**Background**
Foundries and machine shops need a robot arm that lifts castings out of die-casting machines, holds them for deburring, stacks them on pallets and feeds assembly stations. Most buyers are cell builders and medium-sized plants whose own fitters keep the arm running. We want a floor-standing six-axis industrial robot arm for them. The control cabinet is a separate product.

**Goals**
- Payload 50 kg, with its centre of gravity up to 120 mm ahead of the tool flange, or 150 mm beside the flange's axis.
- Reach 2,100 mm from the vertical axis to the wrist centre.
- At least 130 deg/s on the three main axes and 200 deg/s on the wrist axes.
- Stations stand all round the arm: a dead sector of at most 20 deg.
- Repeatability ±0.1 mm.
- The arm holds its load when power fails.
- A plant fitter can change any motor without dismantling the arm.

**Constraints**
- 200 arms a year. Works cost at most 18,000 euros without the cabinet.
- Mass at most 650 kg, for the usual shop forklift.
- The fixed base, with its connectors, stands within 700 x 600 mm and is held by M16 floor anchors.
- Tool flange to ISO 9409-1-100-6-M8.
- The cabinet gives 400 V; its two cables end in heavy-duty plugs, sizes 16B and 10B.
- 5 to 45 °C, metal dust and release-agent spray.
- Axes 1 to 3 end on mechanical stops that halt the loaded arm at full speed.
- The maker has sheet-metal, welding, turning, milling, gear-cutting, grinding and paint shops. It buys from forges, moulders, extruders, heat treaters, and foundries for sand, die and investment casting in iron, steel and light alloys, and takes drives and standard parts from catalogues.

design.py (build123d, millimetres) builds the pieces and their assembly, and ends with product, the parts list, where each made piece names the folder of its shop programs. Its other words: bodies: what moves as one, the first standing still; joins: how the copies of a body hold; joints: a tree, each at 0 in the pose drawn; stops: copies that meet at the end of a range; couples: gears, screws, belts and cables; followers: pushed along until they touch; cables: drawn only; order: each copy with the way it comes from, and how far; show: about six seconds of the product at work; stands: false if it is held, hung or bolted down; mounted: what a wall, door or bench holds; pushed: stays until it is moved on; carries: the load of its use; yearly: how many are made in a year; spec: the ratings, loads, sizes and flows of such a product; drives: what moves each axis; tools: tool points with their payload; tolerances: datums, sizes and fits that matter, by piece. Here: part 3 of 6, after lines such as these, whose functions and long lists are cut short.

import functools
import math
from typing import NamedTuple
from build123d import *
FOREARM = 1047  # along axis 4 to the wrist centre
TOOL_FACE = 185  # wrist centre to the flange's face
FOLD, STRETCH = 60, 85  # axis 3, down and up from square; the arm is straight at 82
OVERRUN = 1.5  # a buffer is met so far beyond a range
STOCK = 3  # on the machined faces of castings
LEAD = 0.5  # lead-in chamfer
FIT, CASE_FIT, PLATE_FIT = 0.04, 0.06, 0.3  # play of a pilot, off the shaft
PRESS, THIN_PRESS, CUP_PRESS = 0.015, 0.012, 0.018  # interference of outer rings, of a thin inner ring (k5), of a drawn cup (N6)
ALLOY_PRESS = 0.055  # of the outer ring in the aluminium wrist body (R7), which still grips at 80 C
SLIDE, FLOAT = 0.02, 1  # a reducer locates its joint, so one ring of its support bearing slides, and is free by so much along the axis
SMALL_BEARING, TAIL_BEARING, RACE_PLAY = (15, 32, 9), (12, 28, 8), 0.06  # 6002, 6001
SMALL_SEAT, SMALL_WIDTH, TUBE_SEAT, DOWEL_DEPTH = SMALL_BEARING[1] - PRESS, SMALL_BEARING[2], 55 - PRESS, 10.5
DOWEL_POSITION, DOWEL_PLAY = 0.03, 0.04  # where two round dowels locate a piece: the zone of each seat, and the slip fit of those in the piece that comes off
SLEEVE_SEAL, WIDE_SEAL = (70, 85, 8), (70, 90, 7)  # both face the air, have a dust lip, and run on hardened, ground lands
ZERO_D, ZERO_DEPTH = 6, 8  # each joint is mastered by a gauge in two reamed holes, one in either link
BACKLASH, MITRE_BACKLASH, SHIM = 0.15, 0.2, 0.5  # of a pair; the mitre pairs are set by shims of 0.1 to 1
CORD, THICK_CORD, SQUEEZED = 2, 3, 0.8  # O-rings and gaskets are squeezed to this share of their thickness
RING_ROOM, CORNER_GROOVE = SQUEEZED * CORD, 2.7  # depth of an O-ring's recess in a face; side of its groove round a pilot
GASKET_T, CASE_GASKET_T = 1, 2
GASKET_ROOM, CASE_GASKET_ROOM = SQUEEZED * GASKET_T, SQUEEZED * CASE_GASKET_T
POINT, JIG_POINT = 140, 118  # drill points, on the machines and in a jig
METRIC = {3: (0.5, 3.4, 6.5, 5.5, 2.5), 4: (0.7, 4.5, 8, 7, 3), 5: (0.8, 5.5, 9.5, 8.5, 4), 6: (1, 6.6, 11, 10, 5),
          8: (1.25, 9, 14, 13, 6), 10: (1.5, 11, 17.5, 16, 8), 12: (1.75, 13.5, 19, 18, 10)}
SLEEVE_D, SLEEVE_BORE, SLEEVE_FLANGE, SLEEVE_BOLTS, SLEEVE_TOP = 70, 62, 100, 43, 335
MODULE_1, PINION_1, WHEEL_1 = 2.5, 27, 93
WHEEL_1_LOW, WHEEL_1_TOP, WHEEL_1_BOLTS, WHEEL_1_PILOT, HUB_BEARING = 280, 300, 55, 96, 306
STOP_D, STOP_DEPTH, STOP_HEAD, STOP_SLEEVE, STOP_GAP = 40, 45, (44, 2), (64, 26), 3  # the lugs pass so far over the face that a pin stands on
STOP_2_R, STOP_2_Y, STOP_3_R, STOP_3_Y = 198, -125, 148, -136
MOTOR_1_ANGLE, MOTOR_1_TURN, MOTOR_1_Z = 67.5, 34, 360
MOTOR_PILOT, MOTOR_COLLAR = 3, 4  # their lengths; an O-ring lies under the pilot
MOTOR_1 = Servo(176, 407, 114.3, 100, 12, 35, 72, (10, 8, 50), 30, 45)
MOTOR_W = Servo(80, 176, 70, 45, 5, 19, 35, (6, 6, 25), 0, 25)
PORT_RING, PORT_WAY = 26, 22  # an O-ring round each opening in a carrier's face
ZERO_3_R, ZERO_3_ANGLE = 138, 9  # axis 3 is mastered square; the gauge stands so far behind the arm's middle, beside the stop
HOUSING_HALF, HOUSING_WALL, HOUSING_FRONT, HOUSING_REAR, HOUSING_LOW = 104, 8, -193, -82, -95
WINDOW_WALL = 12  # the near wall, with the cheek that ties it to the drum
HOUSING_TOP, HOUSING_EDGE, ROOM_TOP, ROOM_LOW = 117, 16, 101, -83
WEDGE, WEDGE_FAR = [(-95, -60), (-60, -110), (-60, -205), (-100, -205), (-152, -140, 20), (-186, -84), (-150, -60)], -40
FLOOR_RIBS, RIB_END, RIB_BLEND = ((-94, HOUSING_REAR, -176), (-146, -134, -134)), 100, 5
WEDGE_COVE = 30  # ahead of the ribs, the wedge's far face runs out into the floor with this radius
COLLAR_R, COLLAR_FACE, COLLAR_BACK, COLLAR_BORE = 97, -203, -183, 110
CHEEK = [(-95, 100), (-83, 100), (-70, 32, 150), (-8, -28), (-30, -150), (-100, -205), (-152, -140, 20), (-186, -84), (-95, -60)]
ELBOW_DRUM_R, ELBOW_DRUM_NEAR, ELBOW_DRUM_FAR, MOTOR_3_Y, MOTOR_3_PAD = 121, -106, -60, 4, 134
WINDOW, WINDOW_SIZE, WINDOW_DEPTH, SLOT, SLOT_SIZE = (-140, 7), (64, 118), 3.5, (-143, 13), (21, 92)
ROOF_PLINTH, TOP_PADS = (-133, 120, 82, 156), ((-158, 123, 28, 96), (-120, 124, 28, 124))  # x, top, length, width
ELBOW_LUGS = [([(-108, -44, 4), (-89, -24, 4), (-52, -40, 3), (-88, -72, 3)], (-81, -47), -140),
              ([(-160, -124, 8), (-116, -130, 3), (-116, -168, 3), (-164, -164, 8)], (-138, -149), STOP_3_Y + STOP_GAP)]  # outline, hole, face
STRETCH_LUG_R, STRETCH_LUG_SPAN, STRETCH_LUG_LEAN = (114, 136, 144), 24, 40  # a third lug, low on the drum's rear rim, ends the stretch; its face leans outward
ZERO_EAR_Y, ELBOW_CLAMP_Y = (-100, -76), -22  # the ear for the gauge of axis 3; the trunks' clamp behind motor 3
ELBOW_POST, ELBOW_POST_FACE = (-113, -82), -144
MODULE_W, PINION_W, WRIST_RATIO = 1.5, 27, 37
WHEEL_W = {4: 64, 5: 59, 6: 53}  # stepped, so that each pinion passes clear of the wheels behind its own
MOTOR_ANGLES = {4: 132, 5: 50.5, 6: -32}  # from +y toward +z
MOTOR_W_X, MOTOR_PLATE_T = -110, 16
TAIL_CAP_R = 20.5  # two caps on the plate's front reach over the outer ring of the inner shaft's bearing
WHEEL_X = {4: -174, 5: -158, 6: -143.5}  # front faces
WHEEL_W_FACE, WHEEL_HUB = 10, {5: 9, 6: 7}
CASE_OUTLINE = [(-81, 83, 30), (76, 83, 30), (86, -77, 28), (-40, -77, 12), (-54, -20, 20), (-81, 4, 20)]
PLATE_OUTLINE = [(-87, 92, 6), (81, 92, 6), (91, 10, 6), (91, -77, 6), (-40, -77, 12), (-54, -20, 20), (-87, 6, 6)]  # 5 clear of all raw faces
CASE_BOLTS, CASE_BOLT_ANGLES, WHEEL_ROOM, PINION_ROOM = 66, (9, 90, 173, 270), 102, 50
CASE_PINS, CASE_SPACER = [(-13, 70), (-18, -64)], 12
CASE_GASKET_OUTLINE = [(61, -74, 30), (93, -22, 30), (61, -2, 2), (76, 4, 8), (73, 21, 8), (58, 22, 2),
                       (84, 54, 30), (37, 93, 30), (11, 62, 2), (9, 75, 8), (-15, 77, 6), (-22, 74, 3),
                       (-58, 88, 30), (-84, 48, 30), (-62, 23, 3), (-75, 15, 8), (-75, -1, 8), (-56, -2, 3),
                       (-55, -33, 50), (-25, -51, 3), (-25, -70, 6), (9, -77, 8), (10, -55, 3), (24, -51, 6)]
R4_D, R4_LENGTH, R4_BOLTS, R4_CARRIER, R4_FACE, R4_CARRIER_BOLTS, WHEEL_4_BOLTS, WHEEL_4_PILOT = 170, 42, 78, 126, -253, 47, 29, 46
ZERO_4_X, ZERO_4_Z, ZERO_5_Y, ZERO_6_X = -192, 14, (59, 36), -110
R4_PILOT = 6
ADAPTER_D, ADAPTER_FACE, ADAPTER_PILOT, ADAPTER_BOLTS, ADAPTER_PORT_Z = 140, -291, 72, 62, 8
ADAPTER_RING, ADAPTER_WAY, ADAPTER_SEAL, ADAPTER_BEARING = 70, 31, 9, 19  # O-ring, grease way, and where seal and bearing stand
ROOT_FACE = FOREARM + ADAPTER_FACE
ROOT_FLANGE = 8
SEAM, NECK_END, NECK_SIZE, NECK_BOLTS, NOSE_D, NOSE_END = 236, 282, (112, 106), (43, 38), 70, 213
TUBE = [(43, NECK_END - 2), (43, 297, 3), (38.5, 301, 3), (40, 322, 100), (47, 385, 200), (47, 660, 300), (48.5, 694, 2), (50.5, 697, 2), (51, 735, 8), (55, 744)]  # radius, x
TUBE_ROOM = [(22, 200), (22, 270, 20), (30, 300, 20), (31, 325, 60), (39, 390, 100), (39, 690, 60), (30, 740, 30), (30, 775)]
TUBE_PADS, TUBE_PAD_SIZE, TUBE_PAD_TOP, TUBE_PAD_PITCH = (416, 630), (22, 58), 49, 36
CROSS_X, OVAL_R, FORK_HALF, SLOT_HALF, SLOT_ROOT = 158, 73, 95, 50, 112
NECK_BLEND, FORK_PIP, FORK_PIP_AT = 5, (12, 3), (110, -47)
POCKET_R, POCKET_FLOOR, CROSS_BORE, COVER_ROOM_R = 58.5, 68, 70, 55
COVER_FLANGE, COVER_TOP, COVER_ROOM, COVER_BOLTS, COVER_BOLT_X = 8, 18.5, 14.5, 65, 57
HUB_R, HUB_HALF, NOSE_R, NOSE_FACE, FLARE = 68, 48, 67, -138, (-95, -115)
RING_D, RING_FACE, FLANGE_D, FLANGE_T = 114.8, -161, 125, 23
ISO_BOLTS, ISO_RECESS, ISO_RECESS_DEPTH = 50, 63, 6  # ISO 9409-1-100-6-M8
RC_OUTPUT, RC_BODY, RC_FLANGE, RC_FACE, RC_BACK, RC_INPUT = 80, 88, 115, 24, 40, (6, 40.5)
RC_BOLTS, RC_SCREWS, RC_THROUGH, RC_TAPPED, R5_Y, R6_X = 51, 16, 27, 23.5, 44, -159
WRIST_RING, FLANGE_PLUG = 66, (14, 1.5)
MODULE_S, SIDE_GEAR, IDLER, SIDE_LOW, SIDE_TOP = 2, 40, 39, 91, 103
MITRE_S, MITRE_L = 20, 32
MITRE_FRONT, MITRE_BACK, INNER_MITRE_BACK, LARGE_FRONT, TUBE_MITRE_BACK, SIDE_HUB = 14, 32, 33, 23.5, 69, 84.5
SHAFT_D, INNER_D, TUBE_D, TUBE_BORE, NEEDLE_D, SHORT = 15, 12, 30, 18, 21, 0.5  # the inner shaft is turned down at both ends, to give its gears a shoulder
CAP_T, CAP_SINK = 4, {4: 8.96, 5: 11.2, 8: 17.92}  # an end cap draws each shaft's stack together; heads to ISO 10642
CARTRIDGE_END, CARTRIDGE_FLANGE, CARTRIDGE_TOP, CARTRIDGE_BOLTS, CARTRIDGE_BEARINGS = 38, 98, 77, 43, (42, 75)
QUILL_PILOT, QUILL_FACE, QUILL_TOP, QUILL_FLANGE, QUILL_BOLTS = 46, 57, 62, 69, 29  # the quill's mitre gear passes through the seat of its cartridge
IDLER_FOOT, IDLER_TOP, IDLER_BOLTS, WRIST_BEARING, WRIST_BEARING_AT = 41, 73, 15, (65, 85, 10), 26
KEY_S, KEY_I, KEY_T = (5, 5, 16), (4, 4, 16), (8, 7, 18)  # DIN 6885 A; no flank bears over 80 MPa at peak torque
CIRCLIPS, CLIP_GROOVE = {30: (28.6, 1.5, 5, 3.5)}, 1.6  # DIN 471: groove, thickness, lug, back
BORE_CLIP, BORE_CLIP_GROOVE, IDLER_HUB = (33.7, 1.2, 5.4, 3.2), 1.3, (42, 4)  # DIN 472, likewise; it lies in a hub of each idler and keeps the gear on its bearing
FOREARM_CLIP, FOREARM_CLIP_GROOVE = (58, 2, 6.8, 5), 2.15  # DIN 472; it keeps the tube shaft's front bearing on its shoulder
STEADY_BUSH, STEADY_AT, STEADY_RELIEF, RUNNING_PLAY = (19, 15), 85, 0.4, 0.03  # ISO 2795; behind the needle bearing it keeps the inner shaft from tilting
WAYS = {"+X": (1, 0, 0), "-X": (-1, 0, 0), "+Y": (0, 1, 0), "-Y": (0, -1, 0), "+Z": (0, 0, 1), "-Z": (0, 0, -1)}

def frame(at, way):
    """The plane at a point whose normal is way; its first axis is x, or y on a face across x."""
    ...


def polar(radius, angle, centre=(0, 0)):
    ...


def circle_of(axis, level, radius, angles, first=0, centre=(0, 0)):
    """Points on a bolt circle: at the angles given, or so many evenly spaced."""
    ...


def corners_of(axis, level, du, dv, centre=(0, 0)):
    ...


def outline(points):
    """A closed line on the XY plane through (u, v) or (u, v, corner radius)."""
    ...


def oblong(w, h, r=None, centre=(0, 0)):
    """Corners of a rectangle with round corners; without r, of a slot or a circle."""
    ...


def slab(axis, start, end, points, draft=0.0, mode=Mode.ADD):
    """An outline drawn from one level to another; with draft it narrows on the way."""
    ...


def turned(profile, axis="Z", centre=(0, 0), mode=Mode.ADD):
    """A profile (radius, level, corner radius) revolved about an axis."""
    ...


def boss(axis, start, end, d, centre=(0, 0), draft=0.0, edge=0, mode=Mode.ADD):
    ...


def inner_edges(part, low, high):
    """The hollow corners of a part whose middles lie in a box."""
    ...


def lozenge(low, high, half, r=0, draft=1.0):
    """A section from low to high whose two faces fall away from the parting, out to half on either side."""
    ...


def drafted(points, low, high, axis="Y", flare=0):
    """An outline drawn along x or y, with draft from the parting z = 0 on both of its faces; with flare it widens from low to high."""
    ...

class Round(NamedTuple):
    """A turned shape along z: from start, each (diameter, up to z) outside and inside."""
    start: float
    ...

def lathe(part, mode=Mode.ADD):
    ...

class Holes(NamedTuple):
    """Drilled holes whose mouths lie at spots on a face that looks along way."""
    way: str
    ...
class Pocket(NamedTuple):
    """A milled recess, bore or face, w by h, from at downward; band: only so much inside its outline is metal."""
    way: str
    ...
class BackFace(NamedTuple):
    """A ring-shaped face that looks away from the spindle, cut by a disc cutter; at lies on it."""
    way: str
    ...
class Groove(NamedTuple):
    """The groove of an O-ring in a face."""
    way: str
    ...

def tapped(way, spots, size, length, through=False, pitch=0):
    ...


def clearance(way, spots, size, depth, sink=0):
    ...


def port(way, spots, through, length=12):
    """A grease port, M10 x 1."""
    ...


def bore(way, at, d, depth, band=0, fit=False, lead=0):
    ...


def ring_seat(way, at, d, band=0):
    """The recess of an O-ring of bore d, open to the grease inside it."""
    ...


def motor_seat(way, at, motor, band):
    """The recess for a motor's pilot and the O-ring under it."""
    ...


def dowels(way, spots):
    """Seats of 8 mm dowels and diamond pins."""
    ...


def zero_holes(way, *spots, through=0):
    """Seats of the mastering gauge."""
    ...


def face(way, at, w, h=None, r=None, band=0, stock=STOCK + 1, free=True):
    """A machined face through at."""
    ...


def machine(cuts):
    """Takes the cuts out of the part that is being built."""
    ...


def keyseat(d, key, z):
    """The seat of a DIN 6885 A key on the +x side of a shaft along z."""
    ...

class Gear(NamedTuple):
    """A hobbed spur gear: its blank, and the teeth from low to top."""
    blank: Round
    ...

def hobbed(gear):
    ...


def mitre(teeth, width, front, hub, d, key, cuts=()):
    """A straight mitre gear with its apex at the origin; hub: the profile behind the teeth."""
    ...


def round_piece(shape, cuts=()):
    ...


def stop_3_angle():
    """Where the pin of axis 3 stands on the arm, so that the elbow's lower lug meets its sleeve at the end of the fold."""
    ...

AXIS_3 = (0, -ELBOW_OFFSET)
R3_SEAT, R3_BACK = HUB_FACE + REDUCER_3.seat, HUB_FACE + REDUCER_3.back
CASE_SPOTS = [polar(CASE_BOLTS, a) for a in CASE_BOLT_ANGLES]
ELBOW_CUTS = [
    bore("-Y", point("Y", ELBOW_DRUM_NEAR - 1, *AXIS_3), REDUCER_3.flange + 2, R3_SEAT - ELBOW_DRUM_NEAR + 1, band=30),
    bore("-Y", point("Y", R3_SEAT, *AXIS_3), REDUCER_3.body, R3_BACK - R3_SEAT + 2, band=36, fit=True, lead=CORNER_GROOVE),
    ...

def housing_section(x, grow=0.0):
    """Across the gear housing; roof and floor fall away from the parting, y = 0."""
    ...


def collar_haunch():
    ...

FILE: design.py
def elbow_room():
    """The cored room for the gear case and the wrist's motors, open to the rear."""
    with BuildPart() as room:
        near, far, step = WINDOW_WALL - HOUSING_HALF, HOUSING_HALF - HOUSING_WALL, (ELBOW_DRUM_FAR + 0.5, AXIS_3[1] + ELBOW_DRUM_R + 0.5)
        slab("X", COLLAR_BACK - 2, HOUSING_REAR + 16, [(far, ROOM_TOP, 9), (far, ROOM_LOW, 6), (step[0], ROOM_LOW, 6), step, (near, step[1]), (near, ROOM_TOP, 9)])
        slab("X", COLLAR_BACK - 2, -112, [(step[0] + 12, ROOM_LOW), (step[0] + 12, step[1]), (near, step[1]), (near, -56, 12), (step[0], ROOM_LOW, 12)])
        boss("X", COLLAR_BACK - 3, COLLAR_BACK + 2, 150, mode=Mode.SUBTRACT)
        add(collar_haunch(), mode=Mode.SUBTRACT)
        boss("X", COLLAR_FACE - 10, COLLAR_BACK + 4, COLLAR_BORE - 2 * STOCK)
    return room.part


ELBOW_DRUM_ROOM = [(0, ELBOW_DRUM_NEAR - 30), (109, ELBOW_DRUM_NEAR - 30), (109, R3_SEAT - STOCK), (85, R3_SEAT - STOCK), (85, R3_BACK - 1), (56, R3_BACK - 1), (54, -30, 6),
                   (20, -30), (20, MOTOR_3_Y + 10), (0, MOTOR_3_Y + 10)]


def elbow_braces():
    """The pad of motor 3 runs on into the rear rib, so that floor, wedge and drum are tied together across the housing's whole width."""
    side, low = MOTOR_3_PAD / 2, AXIS_3[1] - MOTOR_3_PAD / 2
    rear = FLOOR_RIBS[0][0]
    with BuildPart() as braces:
        slab("Y", ELBOW_DRUM_FAR - 1, MOTOR_3_Y + 2, [(side, ROOM_LOW, 14), (side, low, 14), (rear, low, 6), (rear, ROOM_LOW)])
        for front, back, foot in FLOOR_RIBS:
            slab("X", front, back, [(WEDGE_FAR - 4, ROOM_LOW), (RIB_END, ROOM_LOW), (RIB_END - 8, HOUSING_LOW - 14, 16), (WEDGE_FAR - 4, foot)])
    return braces.part


def wedge_cove():
    near, far, top, low = WEDGE_FAR - 4, WEDGE_FAR + WEDGE_COVE + 4, HOUSING_LOW - 0.5, HOUSING_LOW - WEDGE_COVE - 4
    with BuildPart() as cove:
        slab("X", HOUSING_FRONT, FLOOR_RIBS[1][0] + RIB_BLEND, [(near, ROOM_LOW), (far, ROOM_LOW), (far, top), (WEDGE_FAR, top, WEDGE_COVE), (WEDGE_FAR, low), (near, low)])
        slab("Y", -HOUSING_HALF, HOUSING_HALF, WEDGE, mode=Mode.INTERSECT)
    return cove.part


def stretch_lug():
    """Its face touches the sleeve where the stretch ends; it stands on a wider foot."""
    at = stop_3_angle() + 90 + STRETCH + OVERRUN
    way, (inner, outer, foot), root, top = at + 90 + STRETCH_LUG_LEAN, STRETCH_LUG_R, ELBOW_DRUM_NEAR + STOP_GAP, ELBOW_LUGS[1][2]
    reach = STOP_SLEEVE[0] / 2 - STOP_3_R * math.sin(math.radians(STRETCH_LUG_LEAN)) - (root - STOP_3_Y - STOP_SLEEVE[1]) * math.tan(math.radians(1))
    on_face = lambda r: way - math.degrees(math.acos(reach / r))
    start = on_face(inner)
    with BuildPart() as lug:
        slab("Y", root, top, [(*polar(r, a, AXIS_3), corner) for r, a, corner in (
            (inner, start, 2), (outer, on_face(outer), 3), (outer - 14, start + STRETCH_LUG_SPAN, 3), (inner + 2, start + STRETCH_LUG_SPAN, 2), (inner + 1, start + STRETCH_LUG_SPAN / 2, 0))], 1)
        slab("Y", root, ELBOW_DRUM_FAR - 6, [(*polar(r, start + turn, AXIS_3), corner) for r, turn, corner in (
            (inner - 2, -18, 0), (foot, 2, 16), (foot - 20, STRETCH_LUG_SPAN, 30), (inner - 2, STRETCH_LUG_SPAN + 14, 0))])
    return lug.part

@functools.cache
def elbow_body():
    with BuildPart() as elbow:
        edge = HOUSING_EDGE
        loft([housing_section(HOUSING_FRONT + edge * (1 - math.cos(a)), -edge * (1 - math.sin(a))) for a in (math.radians(k) for k in (10, 37, 63, 90))])
        loft([housing_section(HOUSING_FRONT + edge), housing_section(HOUSING_REAR)], ruled=True)
        turned([(0, COLLAR_FACE - STOCK), (COLLAR_R - 6, COLLAR_FACE - STOCK), (COLLAR_R - 5.5, COLLAR_FACE + 2), (COLLAR_R, COLLAR_FACE + 5, 4), (COLLAR_R, HOUSING_FRONT + 14), (0, HOUSING_FRONT + 14)], "X")
        slab("Y", -HOUSING_HALF, -HOUSING_HALF + WINDOW_WALL, CHEEK)
        slab("Y", -HOUSING_HALF + HOUSING_WALL, WEDGE_FAR, WEDGE)
        turned([(0, ELBOW_DRUM_NEAR), (ELBOW_DRUM_R - 1, ELBOW_DRUM_NEAR, 3), (ELBOW_DRUM_R, ELBOW_DRUM_FAR, 6), (0, ELBOW_DRUM_FAR)], "Y", AXIS_3)
        add(elbow_braces())
        fillet(inner_edges(elbow.part, (FLOOR_RIBS[1][0], WEDGE_FAR, -200), (FLOOR_RIBS[0][0], RIB_END - 1, HOUSING_LOW)), RIB_BLEND)
        fillet(inner_edges(elbow.part, (HOUSING_REAR, MOTOR_3_Y + 2, -140), (HOUSING_REAR, MOTOR_3_Y + 2, HOUSING_LOW)), RIB_BLEND)
        add(wedge_cove())
        for x, top, length, width in (ROOF_PLINTH, *TOP_PADS):
            with BuildPart():
                slab("Z", top - 12, top + 1, lozenge(x - length / 2 - 2, x + length / 2 + 2, width / 2 + 1.5, 8), 8)
                slab("X", x - length, x + length, [(v, u) for u, v, *_ in lozenge(0, top + 0.5, width)], mode=Mode.INTERSECT)
        for lug, _, top in ELBOW_LUGS:
            slab("Y", ELBOW_DRUM_FAR, top, lug, 1)
        add(stretch_lug())
        ear = [(*polar(r, 270 + ZERO_3_ANGLE + turn, AXIS_3), corner) for r, turn, corner in ((ELBOW_DRUM_R - 6, -11, 0), (ZERO_3_R + 12, -4, 8), (ZERO_3_R + 12, 4, 8), (ELBOW_DRUM_R - 6, 11, 0))]
        slab("Y", *ZERO_EAR_Y, ear)
        turned([(0, 2 - HOUSING_HALF), (20, 2 - HOUSING_HALF), (12, -HOUSING_HALF - 5, 10), (8.5, ELBOW_POST_FACE), (0, ELBOW_POST_FACE)], "Y", ELBOW_POST)
    return elbow.part


def elbow_casting():
    with BuildPart() as elbow:
        add(elbow_body())
        add(elbow_room(), mode=Mode.SUBTRACT)
        turned(ELBOW_DRUM_ROOM, "Y", AXIS_3, Mode.SUBTRACT)
    return elbow.part


def make_elbow_housing():
    with BuildPart() as elbow:
        add(elbow_casting())
        machine(ELBOW_CUTS)
    return elbow.part


MOTORS_AT = {axis: polar(MODULE_W * (PINION_W + WHEEL_W[axis]) / 2, angle) for axis, angle in MOTOR_ANGLES.items()}
PLATE_FRONT = MOTOR_W_X - MOTOR_PLATE_T
CASE_REAR = PLATE_FRONT - CASE_GASKET_ROOM
CASE_NOSE = COLLAR_BACK - COLLAR_FACE - R4_PILOT - SQUEEZED * THICK_CORD  # an O-ring lies between it and reducer 4
CASE_CUTS = [
    bore("+X", (CASE_REAR, 0, 0), WHEEL_ROOM, CASE_REAR - COLLAR_BACK + CASE_NOSE),
    *[bore("+X", (CASE_REAR, *at), PINION_ROOM, CASE_REAR - COLLAR_BACK - 6) for at in MOTORS_AT.values()],
    tapped("+X", [(CASE_REAR, *p) for p in CASE_SPOTS], 6, 17),
    CASE_DOWELS := Holes("+X", [(CASE_REAR, *p) for p in CASE_PINS], 6, DOWEL_DEPTH, ream=True),
    tapped("-X", [(COLLAR_BACK, *p) for p in CASE_SPOTS], 6, 15),
    CASE_PORT := port("-Y", [(SLOT[0], CASE_OUTLINE[0][0], MOTORS_AT[4][1])], 12),  # behind the housing's slot
]


def make_gear_case():
    with BuildPart() as case:
        slab("X", COLLAR_BACK, CASE_REAR, CASE_OUTLINE)
        r, nose = (COLLAR_BORE - CASE_FIT) / 2, COLLAR_BACK - CASE_NOSE
        turned([(0, COLLAR_BACK), (r, COLLAR_BACK), (r, nose + LEAD), (r - LEAD, nose), (0, nose)], "X")
        machine(CASE_CUTS)
    return case.part


def case_opening():
    """The wheels' room with a lobe for each pinion, counterclockwise."""
    r, wheel, points = PINION_ROOM / 2 + 0.5, WHEEL_ROOM / 2, []
    root = math.sqrt(wheel ** 2 - r ** 2)
    for axis, angle in reversed(MOTOR_ANGLES.items()):
        apart = math.hypot(*MOTORS_AT[axis])
        points += [(*polar(v, angle + 90, polar(u, angle)), corner) for u, v, corner in ((root, -r, 2), (apart + r, -r, r), (apart + r, r, r), (root, r, 2))]
    middle = (MOTOR_ANGLES[4] + MOTOR_ANGLES[6]) / 2 + 180
    return points + [(*polar(wheel / math.cos(math.radians(22)), middle + turn), wheel - 3) for turn in (-44, 0, 44)]


# a steel washer lies in the gasket at each screw, so that the motor plate is drawn onto metal
CASE_GASKET_HOLES = [Holes("+X", [(CASE_REAR + CASE_GASKET_T, *p) for p in spots], d, CASE_GASKET_T, True) for spots, d in ((CASE_SPOTS, CASE_SPACER + 0.5), (CASE_PINS, METRIC[6][1]))]


def make_case_gasket():
    with BuildPart() as gasket:
        slab("X", CASE_REAR, CASE_REAR + CASE_GASKET_T, CASE_GASKET_OUTLINE)
        slab("X", CASE_REAR, CASE_REAR + CASE_GASKET_T, case_opening(), mode=Mode.SUBTRACT)
        machine(CASE_GASKET_HOLES)
    return gasket.part


PINION_HOLES = [bore("+X", (MOTOR_W_X, *at), 48, MOTOR_PLATE_T) for at in MOTORS_AT.values()]
SEALING_CAP = (24, 7)
MOTOR_PLATE_CUTS = [
    *[motor_seat("+X", (MOTOR_W_X, *at), MOTOR_W, 14) for at in MOTORS_AT.values()],
    *PINION_HOLES,
    MOTOR_PLATE_SCREWS := clearance("+X", [(MOTOR_W_X, *p) for p in CASE_SPOTS], 6, MOTOR_PLATE_T, 6.5),
    PLATE_DOWEL_SEATS := Holes("-X", [(PLATE_FRONT, *p) for p in CASE_PINS], CASE_DOWELS.d + DOWEL_PLAY, DOWEL_DEPTH - 2, ream=True),
    tapped("+X", [p for at in MOTORS_AT.values() for p in circle_of("X", MOTOR_W_X, MOTOR_W.bolts, 4, 45, at)], MOTOR_W.screw, 9),  # blind, as the plate closes the grease room
    bore("-X", (PLATE_FRONT, 0, 0), TAIL_BEARING[1] - PRESS, TAIL_BEARING[2], fit=True),
    TAIL_THREADS := tapped("-X", circle_of("X", PLATE_FRONT, TAIL_CAP_R, 2, 90), 4, 9),
    bore("+X", (MOTOR_W_X, 0, 0), SEALING_CAP[0], MOTOR_PLATE_T - TAIL_BEARING[2] + 1, fit=True),
]


def make_motor_plate():
    """Both faces are milled from thicker plate."""
    with BuildPart() as plate:
        slab("X", PLATE_FRONT, MOTOR_W_X, PLATE_OUTLINE)
        machine(MOTOR_PLATE_CUTS)
    return plate.part


# the adapter's z runs from reducer 4's output face toward the wrist
ADAPTER_L = R4_FACE - ADAPTER_FACE
ADAPTER = Round(-3, [(ADAPTER_D, ADAPTER_L)], [(R4_CARRIER, 0), (ADAPTER_RING + 2 * CORD, RING_ROOM), (47, ADAPTER_SEAL), (40, ADAPTER_BEARING), (TUBE_SEAT, ADAPTER_L - 6), (ADAPTER_PILOT, ADAPTER_L)])
ADAPTER_CUTS = [
    ADAPTER_SCREWS := clearance("+Z", circle_of("Z", ADAPTER_L, R4_CARRIER_BOLTS, 8, 22.5), 8, ADAPTER_L, 20),
    tapped("+Z", circle_of("Z", ADAPTER_L, ADAPTER_BOLTS, 16, 11.25), 6, 14),
    ADAPTER_PORT := port("+X", [(ADAPTER_D / 2, 0, ADAPTER_PORT_Z)], ADAPTER_D / 2 - ADAPTER_WAY + 1)._replace(through=False),
    Holes("-Z", [(ADAPTER_WAY, 0, RING_ROOM)], 6, ADAPTER_PORT_Z - RING_ROOM, tip=JIG_POINT),
    zero_holes("-Y", (0, -ADAPTER_D / 2, ZERO_4_Z)),
]


def make_forearm_adapter():
    return round_piece(ADAPTER, ADAPTER_CUTS)


# ================================================================ forearm and wrist
ROOT_SEAT = ROOT_FACE - ROOT_FLANGE
FOREARM_CLIP_AT = TUBE_MITRE_BACK - FOREARM_CLIP[1]


class Spigot(NamedTuple):
    """A milled round pilot that stands on a face through at; the metal round it is cleared out to the diameter clear."""
    way: str
    at: tuple
    d: float
    height: float
    clear: float


def spigot(cut):
    at = frame(cut.at, cut.way)
    r, top = cut.d / 2, cut.height
    profile = [(r, 0), (cut.clear / 2, 0), (cut.clear / 2, top + STOCK + 1), (0, top + STOCK + 1), (0, top), (r - LEAD, top), (r, top - LEAD)]
    revolve(at * (Plane.XZ * Face(outline(profile))), axis=Axis(at.origin, at.z_dir), mode=Mode.SUBTRACT)


FOREARM_SPIGOTS = [Spigot("+X", (ROOT_FACE, 0, 0), ADAPTER_PILOT - FIT, 5, ADAPTER_D + 8), Spigot("-X", (SEAM, 0, 0), NOSE_D - FIT, SEAM - NOSE_END, 160)]
FOREARM_CUTS = [
    BackFace("+X", (ROOT_SEAT, 0, 0), 111, ADAPTER_D + 8, 6),
    ROOT_SCREWS := clearance("+X", circle_of("X", ROOT_FACE, ADAPTER_BOLTS, 16, 11.25), 6, ROOT_FLANGE),
    bore("-X", (NOSE_END, 0, 0), TUBE_SEAT, CROSS_X + TUBE_MITRE_BACK + 13 - NOSE_END, band=8, fit=True),
    BackFace("-X", (CROSS_X + FOREARM_CLIP_AT, 0, 0), TUBE_SEAT - 1, FOREARM_CLIP[0], FOREARM_CLIP_GROOVE, True),
    BackFace("-X", (NECK_END, 0, 0), 92, 160, 6),
    NECK_SCREWS := clearance("-X", corners_of("X", SEAM, *NECK_BOLTS), 10, NECK_END - SEAM),
    NECK_DOWEL := dowels("-X", [(SEAM, 0, 44)]),
    *[face("+Z", (x, 0, TUBE_PAD_TOP), TUBE_PAD_SIZE[0] + 10, TUBE_PAD_SIZE[1] + 10, 10, stock=STOCK, free=False) for x in TUBE_PADS],
    tapped("+Z", [(x, way * TUBE_PAD_PITCH / 2, TUBE_PAD_TOP) for x in TUBE_PADS for way in (1, -1)], 6, 6),
]


def forearm_room():
    with BuildPart() as room:
        turned([(0, TUBE_ROOM[0][1]), *TUBE_ROOM, (0, TUBE_ROOM[-1][1])], "X")
    return room.part


def neck_block(start, end, start_draft=0.0, end_draft=0.0):
    """The square neck, drafted from the parting, z = 0."""
    w, h = NECK_SIZE[0] / 2, NECK_SIZE[1] / 2
    fall = h * math.tan(math.radians(1))
    with BuildPart() as block:
        slab("X", start - 1, end + 1, [(w, 0), (w - fall, h, 9), (fall - w, h, 9), (-w, 0), (fall - w, -h, 9), (w - fall, -h, 9)])
        slab("Y", -w - 1, w + 1, [(start, 0), (start + fall, h + 1), (end - fall, h + 1), (end, 0), (end - fall, -h - 1), (start + fall, -h - 1)], mode=Mode.INTERSECT)
    return block.part


def forearm_body():
    with BuildPart() as forearm:
        turned([(0, TUBE[0][1]), *TUBE, (TUBE[-1][0], ROOT_FACE), (0, ROOT_FACE)], "X")
        for d, start, end in ((NOSE_D + 2 * STOCK, NOSE_END - STOCK, SEAM + 10), (ADAPTER_D, ROOT_SEAT - 3.5, ROOT_FACE + 3.5), (ADAPTER_PILOT + 2 * STOCK, ROOT_FACE - 2, ROOT_FACE + 8)):
            add(drafted(oblong(d, d), start, end, "X"))
        add(neck_block(SEAM - STOCK, NECK_END + STOCK))
        for x in TUBE_PADS:
            slab("Z", 25, TUBE_PAD_TOP + 2, oblong(TUBE_PAD_SIZE[0] + 2, TUBE_PAD_SIZE[1] + 2, centre=(x, 0)), 3)
    return forearm.part


def make_forearm():
    with BuildPart() as forearm:
        add(forearm_body())
        add(forearm_room(), mode=Mode.SUBTRACT)
        for cut in FOREARM_SPIGOTS:
            spigot(cut)
        machine(FOREARM_CUTS)
    return forearm.part


IDLER_X = CROSS_X / 2
COVER_HOLES = [(x, z) for x in (-COVER_BOLT_X, COVER_BOLT_X) for z in (-COVER_BOLTS, COVER_BOLTS)] + [(way * (IDLER_X + COVER_BOLTS), 0) for way in (1, -1)]


def oval(r, centre=IDLER_X):
    return oblong(CROSS_X + 2 * r, 2 * r, r, (centre, 0))


def cheek_cuts(way):
    side = WAYS[way][1]
    floor = side * POCKET_FLOOR
    return [
        face(way, (IDLER_X, side * FORK_HALF, 0), CROSS_X + 2 * OVAL_R + 6, 2 * OVAL_R + 6, band=26, stock=STOCK + 2),
        Pocket(way, (IDLER_X, side * FORK_HALF, 0), CROSS_X + 2 * POCKET_R, 2 * POCKET_R, POCKET_R, FORK_HALF - POCKET_FLOOR),
        bore(way, (CROSS_X, floor, 0), CROSS_BORE, POCKET_FLOOR, band=8, fit=True),
        bore(way, (0, floor, 0), RC_BODY if side > 0 else CROSS_BORE, POCKET_FLOOR - SLOT_HALF + 1, band=8, fit=True, lead=CORNER_GROOVE),
        Holes(way, [(IDLER_X, floor, 0)], 12, 8, ream=True),
        tapped(way, [(IDLER_X + x, side * FORK_HALF, z) for x, z in COVER_HOLES], 5, 13),
        tapped(way, circle_of("Y", floor, CARTRIDGE_BOLTS, 4, 45, (CROSS_X, 0)) + circle_of("Y", floor, IDLER_BOLTS, 2, 90, (IDLER_X, 0))
               + (circle_of("Y", floor, RC_BOLTS, RC_SCREWS, 180 / RC_SCREWS) if side > 0 else circle_of("Y", floor, CARTRIDGE_BOLTS, 4, 45)), 5, 12.2),
    ]


FORK_CUTS = [
    *cheek_cuts("+Y"), *cheek_cuts("-Y"),
    face("+X", (SEAM, 0, 0), NECK_SIZE[0] + 8, NECK_SIZE[1] + 8, 10),
    bore("+X", (SEAM, 0, 0), NOSE_D, SEAM - CROSS_X - 8, band=8, fit=True, lead=CORNER_GROOVE),
    tapped("+X", corners_of("X", SEAM, *NECK_BOLTS), 10, 22),
    dowels("+X", NECK_DOWEL.spots),
    # grease inlet and outlet of both cheeks and of the mitre gears, on the underside
    CHEEK_PORTS := port("-Z", corners_of("Z", -OVAL_R, 44, (POCKET_FLOOR + FORK_HALF) / 2, (IDLER_X, 0)), OVAL_R - POCKET_R + 1),
    CROSS_PORT := port("-Z", [(CROSS_X, way * 26, -OVAL_R) for way in (1, -1)], OVAL_R - CROSS_BORE / 2 + 1),
    FORK_ZERO := zero_holes("-Z", (0, ZERO_5_Y[0], -OVAL_R)),
]


def fork_room():
    """The core for both gear pockets, the cross bore and the neck's bore."""
    with BuildPart() as room:
        for side, d in ((1, RC_BODY), (-1, CROSS_BORE)):
            slab("Y", side * (POCKET_FLOOR + STOCK), side * (FORK_HALF + STOCK + 2), oval(POCKET_R - STOCK))
            boss("Y", side * (POCKET_FLOOR + STOCK + 1), side * (SLOT_HALF - 1), d - 2 * STOCK)
        boss("Y", -POCKET_FLOOR - STOCK - 1, POCKET_FLOOR + STOCK + 1, CROSS_BORE - 2 * STOCK, (CROSS_X, 0))
        boss("X", CROSS_X + 10, SEAM + STOCK + 1, NOSE_D - 2 * STOCK - 2)
    return room.part


@functools.cache
def fork_body():
    with BuildPart() as fork:
        slab("Y", -FORK_HALF - 5, FORK_HALF + 5, oval(OVAL_R))
        wide, fall = FORK_HALF + STOCK + 1, (OVAL_R + 1) * math.tan(math.radians(1))
        slab("X", -OVAL_R - 1, SEAM, [(wide, 0), (wide - fall, OVAL_R + 1), (fall - wide, OVAL_R + 1), (-wide, 0), (fall - wide, -OVAL_R - 1), (wide - fall, -OVAL_R - 1)], mode=Mode.INTERSECT)
        slot = [(-OVAL_R - 20, -SLOT_HALF), (SLOT_ROOT, -SLOT_HALF, 42), (SLOT_ROOT, SLOT_HALF, 42), (-OVAL_R - 20, SLOT_HALF)]
        for way in (1, -1):
            slab("Z", 0, way * (OVAL_R + 1), slot, -1, Mode.SUBTRACT)
        rim = [e for e in fork.edges() if abs((p := e.position_at(0.5)).Y) < SLOT_HALF + 3 and p.X < SLOT_ROOT + 3 and e.bounding_box().size.Z < OVAL_R + 0.5
               and math.hypot(min(p.X, 0), p.Z) > OVAL_R - 0.1]
        fillet(rim, 5)
        add(neck_block(CROSS_X + 20, SEAM + STOCK))
        fillet(inner_edges(fork.part, (CROSS_X + 30, -OVAL_R, -OVAL_R), (SEAM, OVAL_R, OVAL_R)), NECK_BLEND)
        boss("Z", OVAL_R - 2, OVAL_R + FORK_PIP[1], FORK_PIP[0], FORK_PIP_AT, 15, 1.5)
    return fork.part


def make_fork():
    with BuildPart() as fork:
        add(fork_body())
        add(fork_room(), mode=Mode.SUBTRACT)
        machine(FORK_CUTS)
    return fork.part


COVER_CUTS = [
    face("-Z", (0, 0, 0), CROSS_X + 2 * OVAL_R + 6, 2 * OVAL_R + 6, band=28),
    COVER_SCREWS := clearance("+Z", [(x, y, COVER_FLANGE) for x, y in COVER_HOLES], 5, COVER_FLANGE, 5),
]


def cover_body():
    with BuildPart() as cover:
        slab("Z", -2, COVER_FLANGE, oval(OVAL_R, 0), 3)
        fillet(cover.edges().group_by(Axis.Z)[-1], 2)
        slab("Z", COVER_FLANGE, COVER_TOP, oval(COVER_BOLTS - 6, 0), 10)
        fillet(cover.edges().group_by(Axis.Z)[-1], 4)
        fillet(cover.faces().filter_by(Plane.XY).sort_by(Axis.Z)[1].inner_wires()[0].edges(), 2)
    return cover.part


def cover_casting():
    with BuildPart() as cover:
        add(cover_body())
        with BuildPart(mode=Mode.SUBTRACT) as room:
            slab("Z", -2, COVER_ROOM, oval(COVER_ROOM_R, 0), 12)
            fillet(room.edges().group_by(Axis.Z)[-1], 3)
    return cover.part


def make_wrist_cover():
    with BuildPart() as cover:
        add(cover_casting())
        machine(COVER_CUTS)
    return cover.part


GASKET_OUTER, GASKET_INNER = oval(OVAL_R - 0.5, 0), oval(POCKET_R + 0.5, 0)


def make_cover_gasket():
    with BuildPart() as gasket:
        slab("Z", 0, GASKET_T, GASKET_OUTER)
        slab("Z", 0, GASKET_T, GASKET_INNER, mode=Mode.SUBTRACT)
        machine([clearance("+Z", [(x, y, GASKET_T) for x, y in COVER_HOLES], 5, GASKET_T)])
    return gasket.part


R6_SEAT = R6_X + RC_BACK
WRIST_ROOM_R, WRIST_WALL_Y = 38, 24
WRIST_CUTS = [
    face("-X", (NOSE_FACE, 0, 0), 2 * NOSE_R + 4, band=20),
    bore("-X", (NOSE_FACE, 0, 0), RC_FLANGE, R6_SEAT - NOSE_FACE, band=22, fit=True),
    face("-X", (-QUILL_FACE, 0, 0), QUILL_FLANGE + 1, stock=STOCK, free=False),
    bore("-X", (-QUILL_FACE, 0, 0), QUILL_PILOT, QUILL_FACE - 29, fit=True),
    tapped("-X", circle_of("X", -QUILL_FACE, QUILL_BOLTS, 4, 45), 5, 12.2)._replace(tip=JIG_POINT),
    ring_seat("-X", (R6_SEAT, 0, 0), RC_BODY, band=12),
    tapped("-X", circle_of("X", R6_SEAT, RC_BOLTS, RC_SCREWS, 180 / RC_SCREWS), 5, 12),
    face("-Y", (0, -HUB_HALF, 0), 2 * HUB_R + 4, band=32, stock=STOCK + 1, free=False),
    bore("-Y", (0, -HUB_HALF, 0), WIDE_SEAL[1], WIDE_SEAL[2], band=12, fit=True),
    bore("-Y", (0, WIDE_SEAL[2] - HUB_HALF, 0), WRIST_BEARING[1] - ALLOY_PRESS, HUB_HALF - WIDE_SEAL[2] - WRIST_BEARING_AT, band=10, fit=True),
    face("+Y", (0, HUB_HALF, 0), 2 * HUB_R + 4, stock=STOCK + 1, free=False),
    bore("+Y", (0, HUB_HALF, 0), RC_OUTPUT, HUB_HALF - R5_Y, fit=True),
    Groove("+Y", (0, R5_Y, 0), WRIST_RING, WRIST_RING + 2 * CORNER_GROOVE),
    tapped("+Y", circle_of("Y", R5_Y, RC_THROUGH, 10), 8, R5_Y - WRIST_WALL_Y + 1, R5_Y - WRIST_WALL_Y + 1),
    # grease inlet and outlet of the mitre gears, and the inlet of reducer 6, whose outlet is in the tool flange
    face("+X", (HUB_R - STOCK, 0, 0), 22, free=False),
    WRIST_PORT := port("+X", [(HUB_R - STOCK, 0, 0)], HUB_R - STOCK - WRIST_ROOM_R + 1),
    WRIST_PORTS := port("-Z", [(0, 0, -HUB_R), (FLARE[0], 0, -NOSE_R)], HUB_R - WRIST_ROOM_R + 1),
    zero_holes("-Z", (0, ZERO_5_Y[1], -HUB_R), (ZERO_6_X, 0, -NOSE_R)),
]


def wrist_rooms():
    with BuildPart() as rooms:
        turned([(0, -HUB_HALF - 4), (WRIST_ROOM_R, -HUB_HALF - 4), (WRIST_ROOM_R, WRIST_WALL_Y, 5), (0, WRIST_WALL_Y)], "Y")
        turned([(0, NOSE_FACE - 4), (RC_FLANGE / 2 - STOCK, NOSE_FACE - 4), (RC_FLANGE / 2 - STOCK, R6_SEAT - STOCK), (WRIST_ROOM_R + 1, R6_SEAT - STOCK),
                (WRIST_ROOM_R, -59, 5), (0, -59)], "X")
    return rooms.part


def wrist_body():
    with BuildPart() as wrist:
        boss("X", NOSE_FACE - STOCK - 1, -20, 2 * NOSE_R)
        flats = [(-10, 1 - HUB_HALF), (-10, HUB_HALF - 1), (FLARE[0], HUB_HALF - 1, 12), (FLARE[1] - 4, NOSE_R + 4), (NOSE_FACE - STOCK, NOSE_R + 4),
                 (NOSE_FACE - STOCK, -NOSE_R - 4), (FLARE[1] - 4, -NOSE_R - 4), (FLARE[0], 1 - HUB_HALF, 12)]
        with BuildPart(mode=Mode.INTERSECT):
            for way in (1, -1):
                slab("Z", 0, way * (NOSE_R + 1), flats, 1)
        add(drafted(oblong(2 * HUB_R, 2 * HUB_R), -HUB_HALF - 3.5, HUB_HALF + 3.5))
    return wrist.part


def make_wrist_body():
    with BuildPart() as wrist:
        add(wrist_body())
        add(wrist_rooms(), mode=Mode.SUBTRACT)
        machine(WRIST_CUTS)
    return wrist.part


# nose ring and tool flange: z from reducer 6's output face inward
NOSE_RING = Round(RING_FACE - R6_X, [(RING_D, RC_FACE)], [(RC_BODY + 2, 5), (RC_BODY, RC_FACE)])
NOSE_RING_CUTS = [NOSE_SCREWS := clearance("-Z", circle_of("Z", NOSE_RING.start, RC_BOLTS, RC_SCREWS, 180 / RC_SCREWS), 5, RC_FACE - NOSE_RING.start, 12)._replace(sink=(9, 12))]
FLANGE_FACE = -TOOL_FACE - R6_X
FLANGE_WEB = -FLANGE_FACE - ISO_RECESS_DEPTH
TOOL_FLANGE = Round(FLANGE_FACE, [(FLANGE_D, FLANGE_FACE + FLANGE_T), (RC_BODY - 2, 3)],
                    [(ISO_RECESS, FLANGE_FACE + ISO_RECESS_DEPTH), (FLANGE_PLUG[0] - FLANGE_PLUG[1], -RING_ROOM), (PORT_RING + 2 * CORD, 0), (RC_OUTPUT, 3)])
FLANGE_CUTS = [
    tapped("-Z", circle_of("Z", FLANGE_FACE, ISO_BOLTS, 6, 30), 8, 14),
    Holes("-Z", [(ISO_BOLTS, 0, FLANGE_FACE)], 8, 12, ream=True),
    FLANGE_SCREWS := clearance("-Z", circle_of("Z", FLANGE_FACE + ISO_RECESS_DEPTH, RC_TAPPED, 8, 22.5), 8, FLANGE_WEB, 8.5),
    FLANGE_PORT := tapped("-Z", [(0, 0, -FLANGE_WEB)], FLANGE_PLUG[0], FLANGE_WEB - RING_ROOM, FLANGE_WEB - RING_ROOM, FLANGE_PLUG[1]),
    FLANGE_ZERO := zero_holes("-Y", (0, -FLANGE_D / 2, FLANGE_FACE + FLANGE_T - 6))._replace(depth=ZERO_DEPTH - 2),
]


def make_nose_ring():
    return round_piece(NOSE_RING, NOSE_RING_CUTS)


def make_tool_flange():
    return round_piece(TOOL_FLANGE, FLANGE_CUTS)


# ================================================================ gears and shafts
def tip(module, teeth):
    return module * (teeth + 2)


class Cap(NamedTuple):
    """A washer on a shaft's end, and its countersunk screw."""
    d: float
    thickness: float
    screw: int
    length: int

    @property
    def shape(self):
        return Round(0, [(self.d, self.thickness)], lead=0.3)

    @property
    def hole(self):
        return clearance("+Z", [(0, 0, self.thickness)], self.screw, self.thickness)


END_CAP, INNER_CAP, PINION_CAP, TURRET_CAP = Cap(19, CAP_T, 5, 12), Cap(16, CAP_T, 4, 12), Cap(25, CAP_T, 5, 12), Cap(44, 6, 8, 20)


def pinion_seat(motor):
    return motor.reach - MOTOR_COLLAR + SHORT


def pinion(motor, cap, module, teeth, hub, low, top):
    """Its z runs from the shoulder of the motor's shaft, against which the cap draws it."""
    seat = pinion_seat(motor)
    top = max(top, seat)
    return Gear(Round(0, [(hub, low), (tip(module, teeth), top)], [(motor.shaft, seat)] + [(cap.d + 1, top)] * (top > seat)), module, teeth, low, top, motor.key)

CENTRE_WHEEL = Gear(Round(WHEEL_1_LOW, [(tip(MODULE_1, WHEEL_1), WHEEL_1_TOP), (86, HUB_BEARING), (80 + THIN_PRESS, HUB_BEARING + 10)], [(WHEEL_1_PILOT, WHEEL_1_LOW + 5), (SLEEVE_D + 3, HUB_BEARING + 10)]),
                    MODULE_1, WHEEL_1, WHEEL_1_LOW, WHEEL_1_TOP, cuts=[clearance("+Z", circle_of("Z", WHEEL_1_TOP, WHEEL_1_BOLTS, 6), 6, WHEEL_1_TOP - WHEEL_1_LOW, 7)])
TURRET_PINION = pinion(MOTOR_1, TURRET_CAP, MODULE_1, PINION_1, 56, MOTOR_1_Z - MOTOR_COLLAR - WHEEL_1_TOP - 1, MOTOR_1_Z - MOTOR_COLLAR - WHEEL_1_LOW + 1)
WRIST_PINIONS = {axis: pinion(MOTOR_W, PINION_CAP, MODULE_W, PINION_W, 32, MOTOR_W_X - MOTOR_COLLAR - x - WHEEL_W_FACE - 1, MOTOR_W_X - MOTOR_COLLAR - x + 1) for axis, x in WHEEL_X.items()}
WHEEL_TIP = {axis: tip(MODULE_W, teeth) for axis, teeth in WHEEL_W.items()}
ROLL_WHEEL = Gear(Round(0, [(WHEEL_TIP[4], WHEEL_W_FACE)], [(WHEEL_4_PILOT, WHEEL_W_FACE)]), MODULE_W, WHEEL_W[4], 0, WHEEL_W_FACE,
                  cuts=[clearance("+Z", circle_of("Z", WHEEL_W_FACE, WHEEL_4_BOLTS, 6), 4, WHEEL_W_FACE)])
TUBE_WHEEL = Gear(Round(-WHEEL_HUB[5], [(WHEEL_4_PILOT - 2, 0), (WHEEL_TIP[5], WHEEL_W_FACE)], [(TUBE_D, WHEEL_W_FACE)]), MODULE_W, WHEEL_W[5], 0, WHEEL_W_FACE, KEY_T)
SHAFT_WHEEL = Gear(Round(0, [(WHEEL_TIP[6], WHEEL_W_FACE), (24, WHEEL_W_FACE + WHEEL_HUB[6])], [(INNER_D, WHEEL_W_FACE + WHEEL_HUB[6])]), MODULE_W, WHEEL_W[6], 0, WHEEL_W_FACE, KEY_I)
CHEEK_GEAR = Gear(Round(SIDE_HUB, [(28, SIDE_LOW), (tip(MODULE_S, SIDE_GEAR), SIDE_TOP)], [(SHAFT_D, SIDE_TOP)]), MODULE_S, SIDE_GEAR, SIDE_LOW, SIDE_TOP, KEY_S)
IDLER_BORE = [(28, SIDE_TOP - SMALL_WIDTH), (SMALL_SEAT, SIDE_TOP), (BORE_CLIP[0], SIDE_TOP + BORE_CLIP_GROOVE), (SMALL_SEAT, SIDE_TOP + IDLER_HUB[1])]
IDLER_GEAR = Gear(Round(SIDE_LOW, [(tip(MODULE_S, IDLER), SIDE_TOP), (IDLER_HUB[0], SIDE_TOP + IDLER_HUB[1])], IDLER_BORE), MODULE_S, IDLER, SIDE_LOW, SIDE_TOP)


def make_centre_wheel():
    return hobbed(CENTRE_WHEEL)


def make_turret_pinion():
    return hobbed(TURRET_PINION)


def make_wrist_pinion_4():
    return hobbed(WRIST_PINIONS[4])


def make_wrist_pinion_5():
    return hobbed(WRIST_PINIONS[5])


def make_wrist_pinion_6():
    return hobbed(WRIST_PINIONS[6])


def make_roll_wheel():
    return hobbed(ROLL_WHEEL)


def make_tube_wheel():
    return hobbed(TUBE_WHEEL)


def make_shaft_wheel():
    return hobbed(SHAFT_WHEEL)


def make_cheek_gear():
    return hobbed(CHEEK_GEAR)


def make_idler_gear():
    return hobbed(IDLER_GEAR)


class Shaft(NamedTuple):
    """A ground shaft along z, tapped at both ends, with keys at these z; beyond its two shoulders, if it has any, it is turned down."""
    start: float
    end: float
    keys: tuple
    shoulders: tuple = ()
    seat: float = SHAFT_D
    key: tuple = KEY_S
    cap: Cap = END_CAP

    @property
    def shape(self):
        return Round(self.start, [*zip((self.seat, SHAFT_D), self.shoulders), (self.seat, self.end)], lead=0.3)

    @property
    def cuts(self):
        return [tapped("-Z", [(0, 0, self.start)], self.cap.screw, 9), tapped("+Z", [(0, 0, self.end)], self.cap.screw, 9), *[keyseat(self.seat, self.key, z) for z in self.keys]]


ALONG = FOREARM - CROSS_X  # from an x of the elbow to the z of the long shafts
WHEEL_Z = {axis: ALONG + x for axis, x in WHEEL_X.items()}
KEY_IN = 2 + KEY_S[2] / 2  # from a gear's outer face to the middle of its key
MITRE_KEY, SIDE_KEY = MITRE_FRONT + KEY_IN, SIDE_TOP - KEY_IN
QUILL_SEAT, QUILL_END = -R6_X - RC_INPUT[1], -R6_X - RC_INPUT[0]
TAIL_AT = ALONG + PLATE_FRONT
INNER_SHAFT = Shaft(MITRE_FRONT + SHORT, TAIL_AT + TAIL_BEARING[2] - SHORT, (MITRE_KEY, WHEEL_Z[6] + KEY_IN - 1), (INNER_MITRE_BACK, WHEEL_Z[6]), INNER_D, KEY_I, INNER_CAP)
CROSS_SHAFT = Shaft(MITRE_FRONT + SHORT, SIDE_TOP - SHORT, (MITRE_KEY, SIDE_KEY))
PITCH_SHAFT = Shaft(LARGE_FRONT + SHORT, SIDE_TOP - SHORT, (LARGE_FRONT + KEY_IN, SIDE_KEY))
STUB_SHAFT = Shaft(R5_Y + RC_INPUT[0] + SHORT, SIDE_TOP - SHORT, (R5_Y + 28, SIDE_KEY))
QUILL_SHAFT = Shaft(MITRE_FRONT + SHORT, QUILL_END - SHORT, (MITRE_KEY, -R6_X - 28))
TUBE_START, TUBE_END, NEEDLE_L = INNER_MITRE_BACK + 3, WHEEL_Z[6] - 1, 12
TUBE_GROOVES = (TUBE_MITRE_BACK + 13, WHEEL_Z[5] - WHEEL_HUB[5] - CLIP_GROOVE, WHEEL_Z[5] + WHEEL_W_FACE, TUBE_START + 2)
TUBE_KEYS = (TUBE_MITRE_BACK - 1 - KEY_T[2] / 2, WHEEL_Z[5] + (WHEEL_W_FACE - WHEEL_HUB[5]) / 2)
TUBE_SHAFT = Round(TUBE_START, [step for z in sorted(TUBE_GROOVES) for step in ((TUBE_D, z), (CIRCLIPS[TUBE_D][0], z + CLIP_GROOVE))] + [(TUBE_D, TUBE_END)],
                   [(NEEDLE_D - CUP_PRESS, TUBE_START + NEEDLE_L + 0.5), (STEADY_BUSH[0] + STEADY_RELIEF, STEADY_AT), (STEADY_BUSH[0], STEADY_AT + STEADY_BUSH[1]), (TUBE_BORE, TUBE_END)])
TUBE_CUTS = [keyseat(TUBE_D, KEY_T, z) for z in TUBE_KEYS]


def make_inner_shaft():
    return round_piece(INNER_SHAFT.shape, INNER_SHAFT.cuts)


def make_cross_shaft():
    return round_piece(CROSS_SHAFT.shape, CROSS_SHAFT.cuts)


def make_pitch_shaft():
    return round_piece(PITCH_SHAFT.shape, PITCH_SHAFT.cuts)


def make_stub_shaft():
    return round_piece(STUB_SHAFT.shape, STUB_SHAFT.cuts)


def make_quill_shaft():
    return round_piece(QUILL_SHAFT.shape, QUILL_SHAFT.cuts)


def make_tube_shaft():
    return round_piece(TUBE_SHAFT, TUBE_CUTS)


def spacer(length):
    return Round(0, [(20, length)], [(SHAFT_D + 0.2, length)], 0.3)


MITRE_SPACER = spacer(CARTRIDGE_BEARINGS[0] - MITRE_BACK - SHIM)
BEARING_SPACER = spacer(CARTRIDGE_BEARINGS[1] - CARTRIDGE_BEARINGS[0] - SMALL_WIDTH)
QUILL_SPACER = spacer(QUILL_SEAT - CARTRIDGE_BEARINGS[0] - SMALL_WIDTH)
CARTRIDGE_BODY = [(CROSS_BORE - FIT / 2, POCKET_FLOOR), (CARTRIDGE_FLANGE, CARTRIDGE_TOP), (44, SIDE_HUB - 1)]
CARTRIDGE_BORE = [(SMALL_SEAT, CARTRIDGE_BEARINGS[0] + SMALL_WIDTH), (28, CARTRIDGE_BEARINGS[1]), (SMALL_SEAT, SIDE_HUB - 1)]
CARTRIDGE = Round(CARTRIDGE_END, [(WRIST_BEARING[0], HUB_HALF), *CARTRIDGE_BODY], CARTRIDGE_BORE)
# the cartridge on axis 5 also carries the wrist's bearing, and the lip of its seal
PIVOT_LAND = WRIST_BEARING_AT + WRIST_BEARING[2] + FLOAT
PIVOT_CARTRIDGE = Round(WRIST_BEARING_AT, [(WRIST_BEARING[0] - SLIDE, PIVOT_LAND), *CARTRIDGE_BODY], [(36, CARTRIDGE_BEARINGS[0] - 2), *CARTRIDGE_BORE], ramp=PIVOT_LAND)
CARTRIDGE_CUTS = [clearance("+Z", circle_of("Z", CARTRIDGE_TOP, CARTRIDGE_BOLTS, 4, 45), 5, CARTRIDGE_TOP - POCKET_FLOOR)]
# reducer 6 locates the quill, so the outer ring of its bearing slides in this cartridge
QUILL_CARTRIDGE = Round(CARTRIDGE_BEARINGS[0] - 1, [(QUILL_PILOT - FIT / 2, QUILL_FACE), (QUILL_FLANGE, QUILL_TOP)],
                        [(SMALL_BEARING[1] + SLIDE, CARTRIDGE_BEARINGS[0] + SMALL_WIDTH + FLOAT), (28, QUILL_TOP)])
QUILL_CUTS = [clearance("+Z", circle_of("Z", QUILL_TOP, QUILL_BOLTS, 4, 45), 5, QUILL_TOP - QUILL_FACE)]
IDLER_PIN = Round(POCKET_FLOOR - 6, [(12 - FIT / 2, POCKET_FLOOR), (IDLER_FOOT, IDLER_TOP), (20, SIDE_TOP - SMALL_WIDTH), (SHAFT_D, SIDE_TOP - SHORT)])
IDLER_CUTS = [clearance("+Z", circle_of("Z", IDLER_TOP, IDLER_BOLTS, 2, 90), 5, IDLER_TOP - POCKET_FLOOR), tapped("+Z", [(0, 0, SIDE_TOP - SHORT)], 5, 9)]


def make_mitre_spacer():
    return round_piece(MITRE_SPACER)


def make_bearing_spacer():
    return round_piece(BEARING_SPACER)


def make_quill_spacer():
    return round_piece(QUILL_SPACER)


def make_bearing_cartridge():
    return round_piece(CARTRIDGE, CARTRIDGE_CUTS)


def make_pivot_cartridge():
    return round_piece(PIVOT_CARTRIDGE, CARTRIDGE_CUTS)


def make_quill_cartridge():
    return round_piece(QUILL_CARTRIDGE, QUILL_CUTS)


def make_idler_pin():
    return round_piece(IDLER_PIN, IDLER_CUTS)


def end_washer(cap):
    with BuildPart() as washer:
        lathe(cap.shape)
        with Locations(*cap.hole.spots):
            CounterSinkHole(cap.hole.d / 2, CAP_SINK[cap.screw] / 2, cap.thickness, 90)
    return washer.part


def make_end_cap():
    return end_washer(END_CAP)


def make_inner_cap():
    return end_washer(INNER_CAP)


def make_pinion_cap():
    return end_washer(PINION_CAP)


def make_turret_cap():
    return end_washer(TURRET_CAP)


# ================================================================ bought units
def make_small_mitre(d=SHAFT_D, key=KEY_S, back=MITRE_BACK):
    return mitre(MITRE_S, 9, MITRE_FRONT, [(14, 23), (14, back - 1), (13, back)], d, key)


def make_large_mitre():
    return mitre(MITRE_L, 11, LARGE_FRONT, [(26, 36), (14, 36), (14, CARTRIDGE_BEARINGS[0] - SHIM)], SHAFT_D, KEY_S)
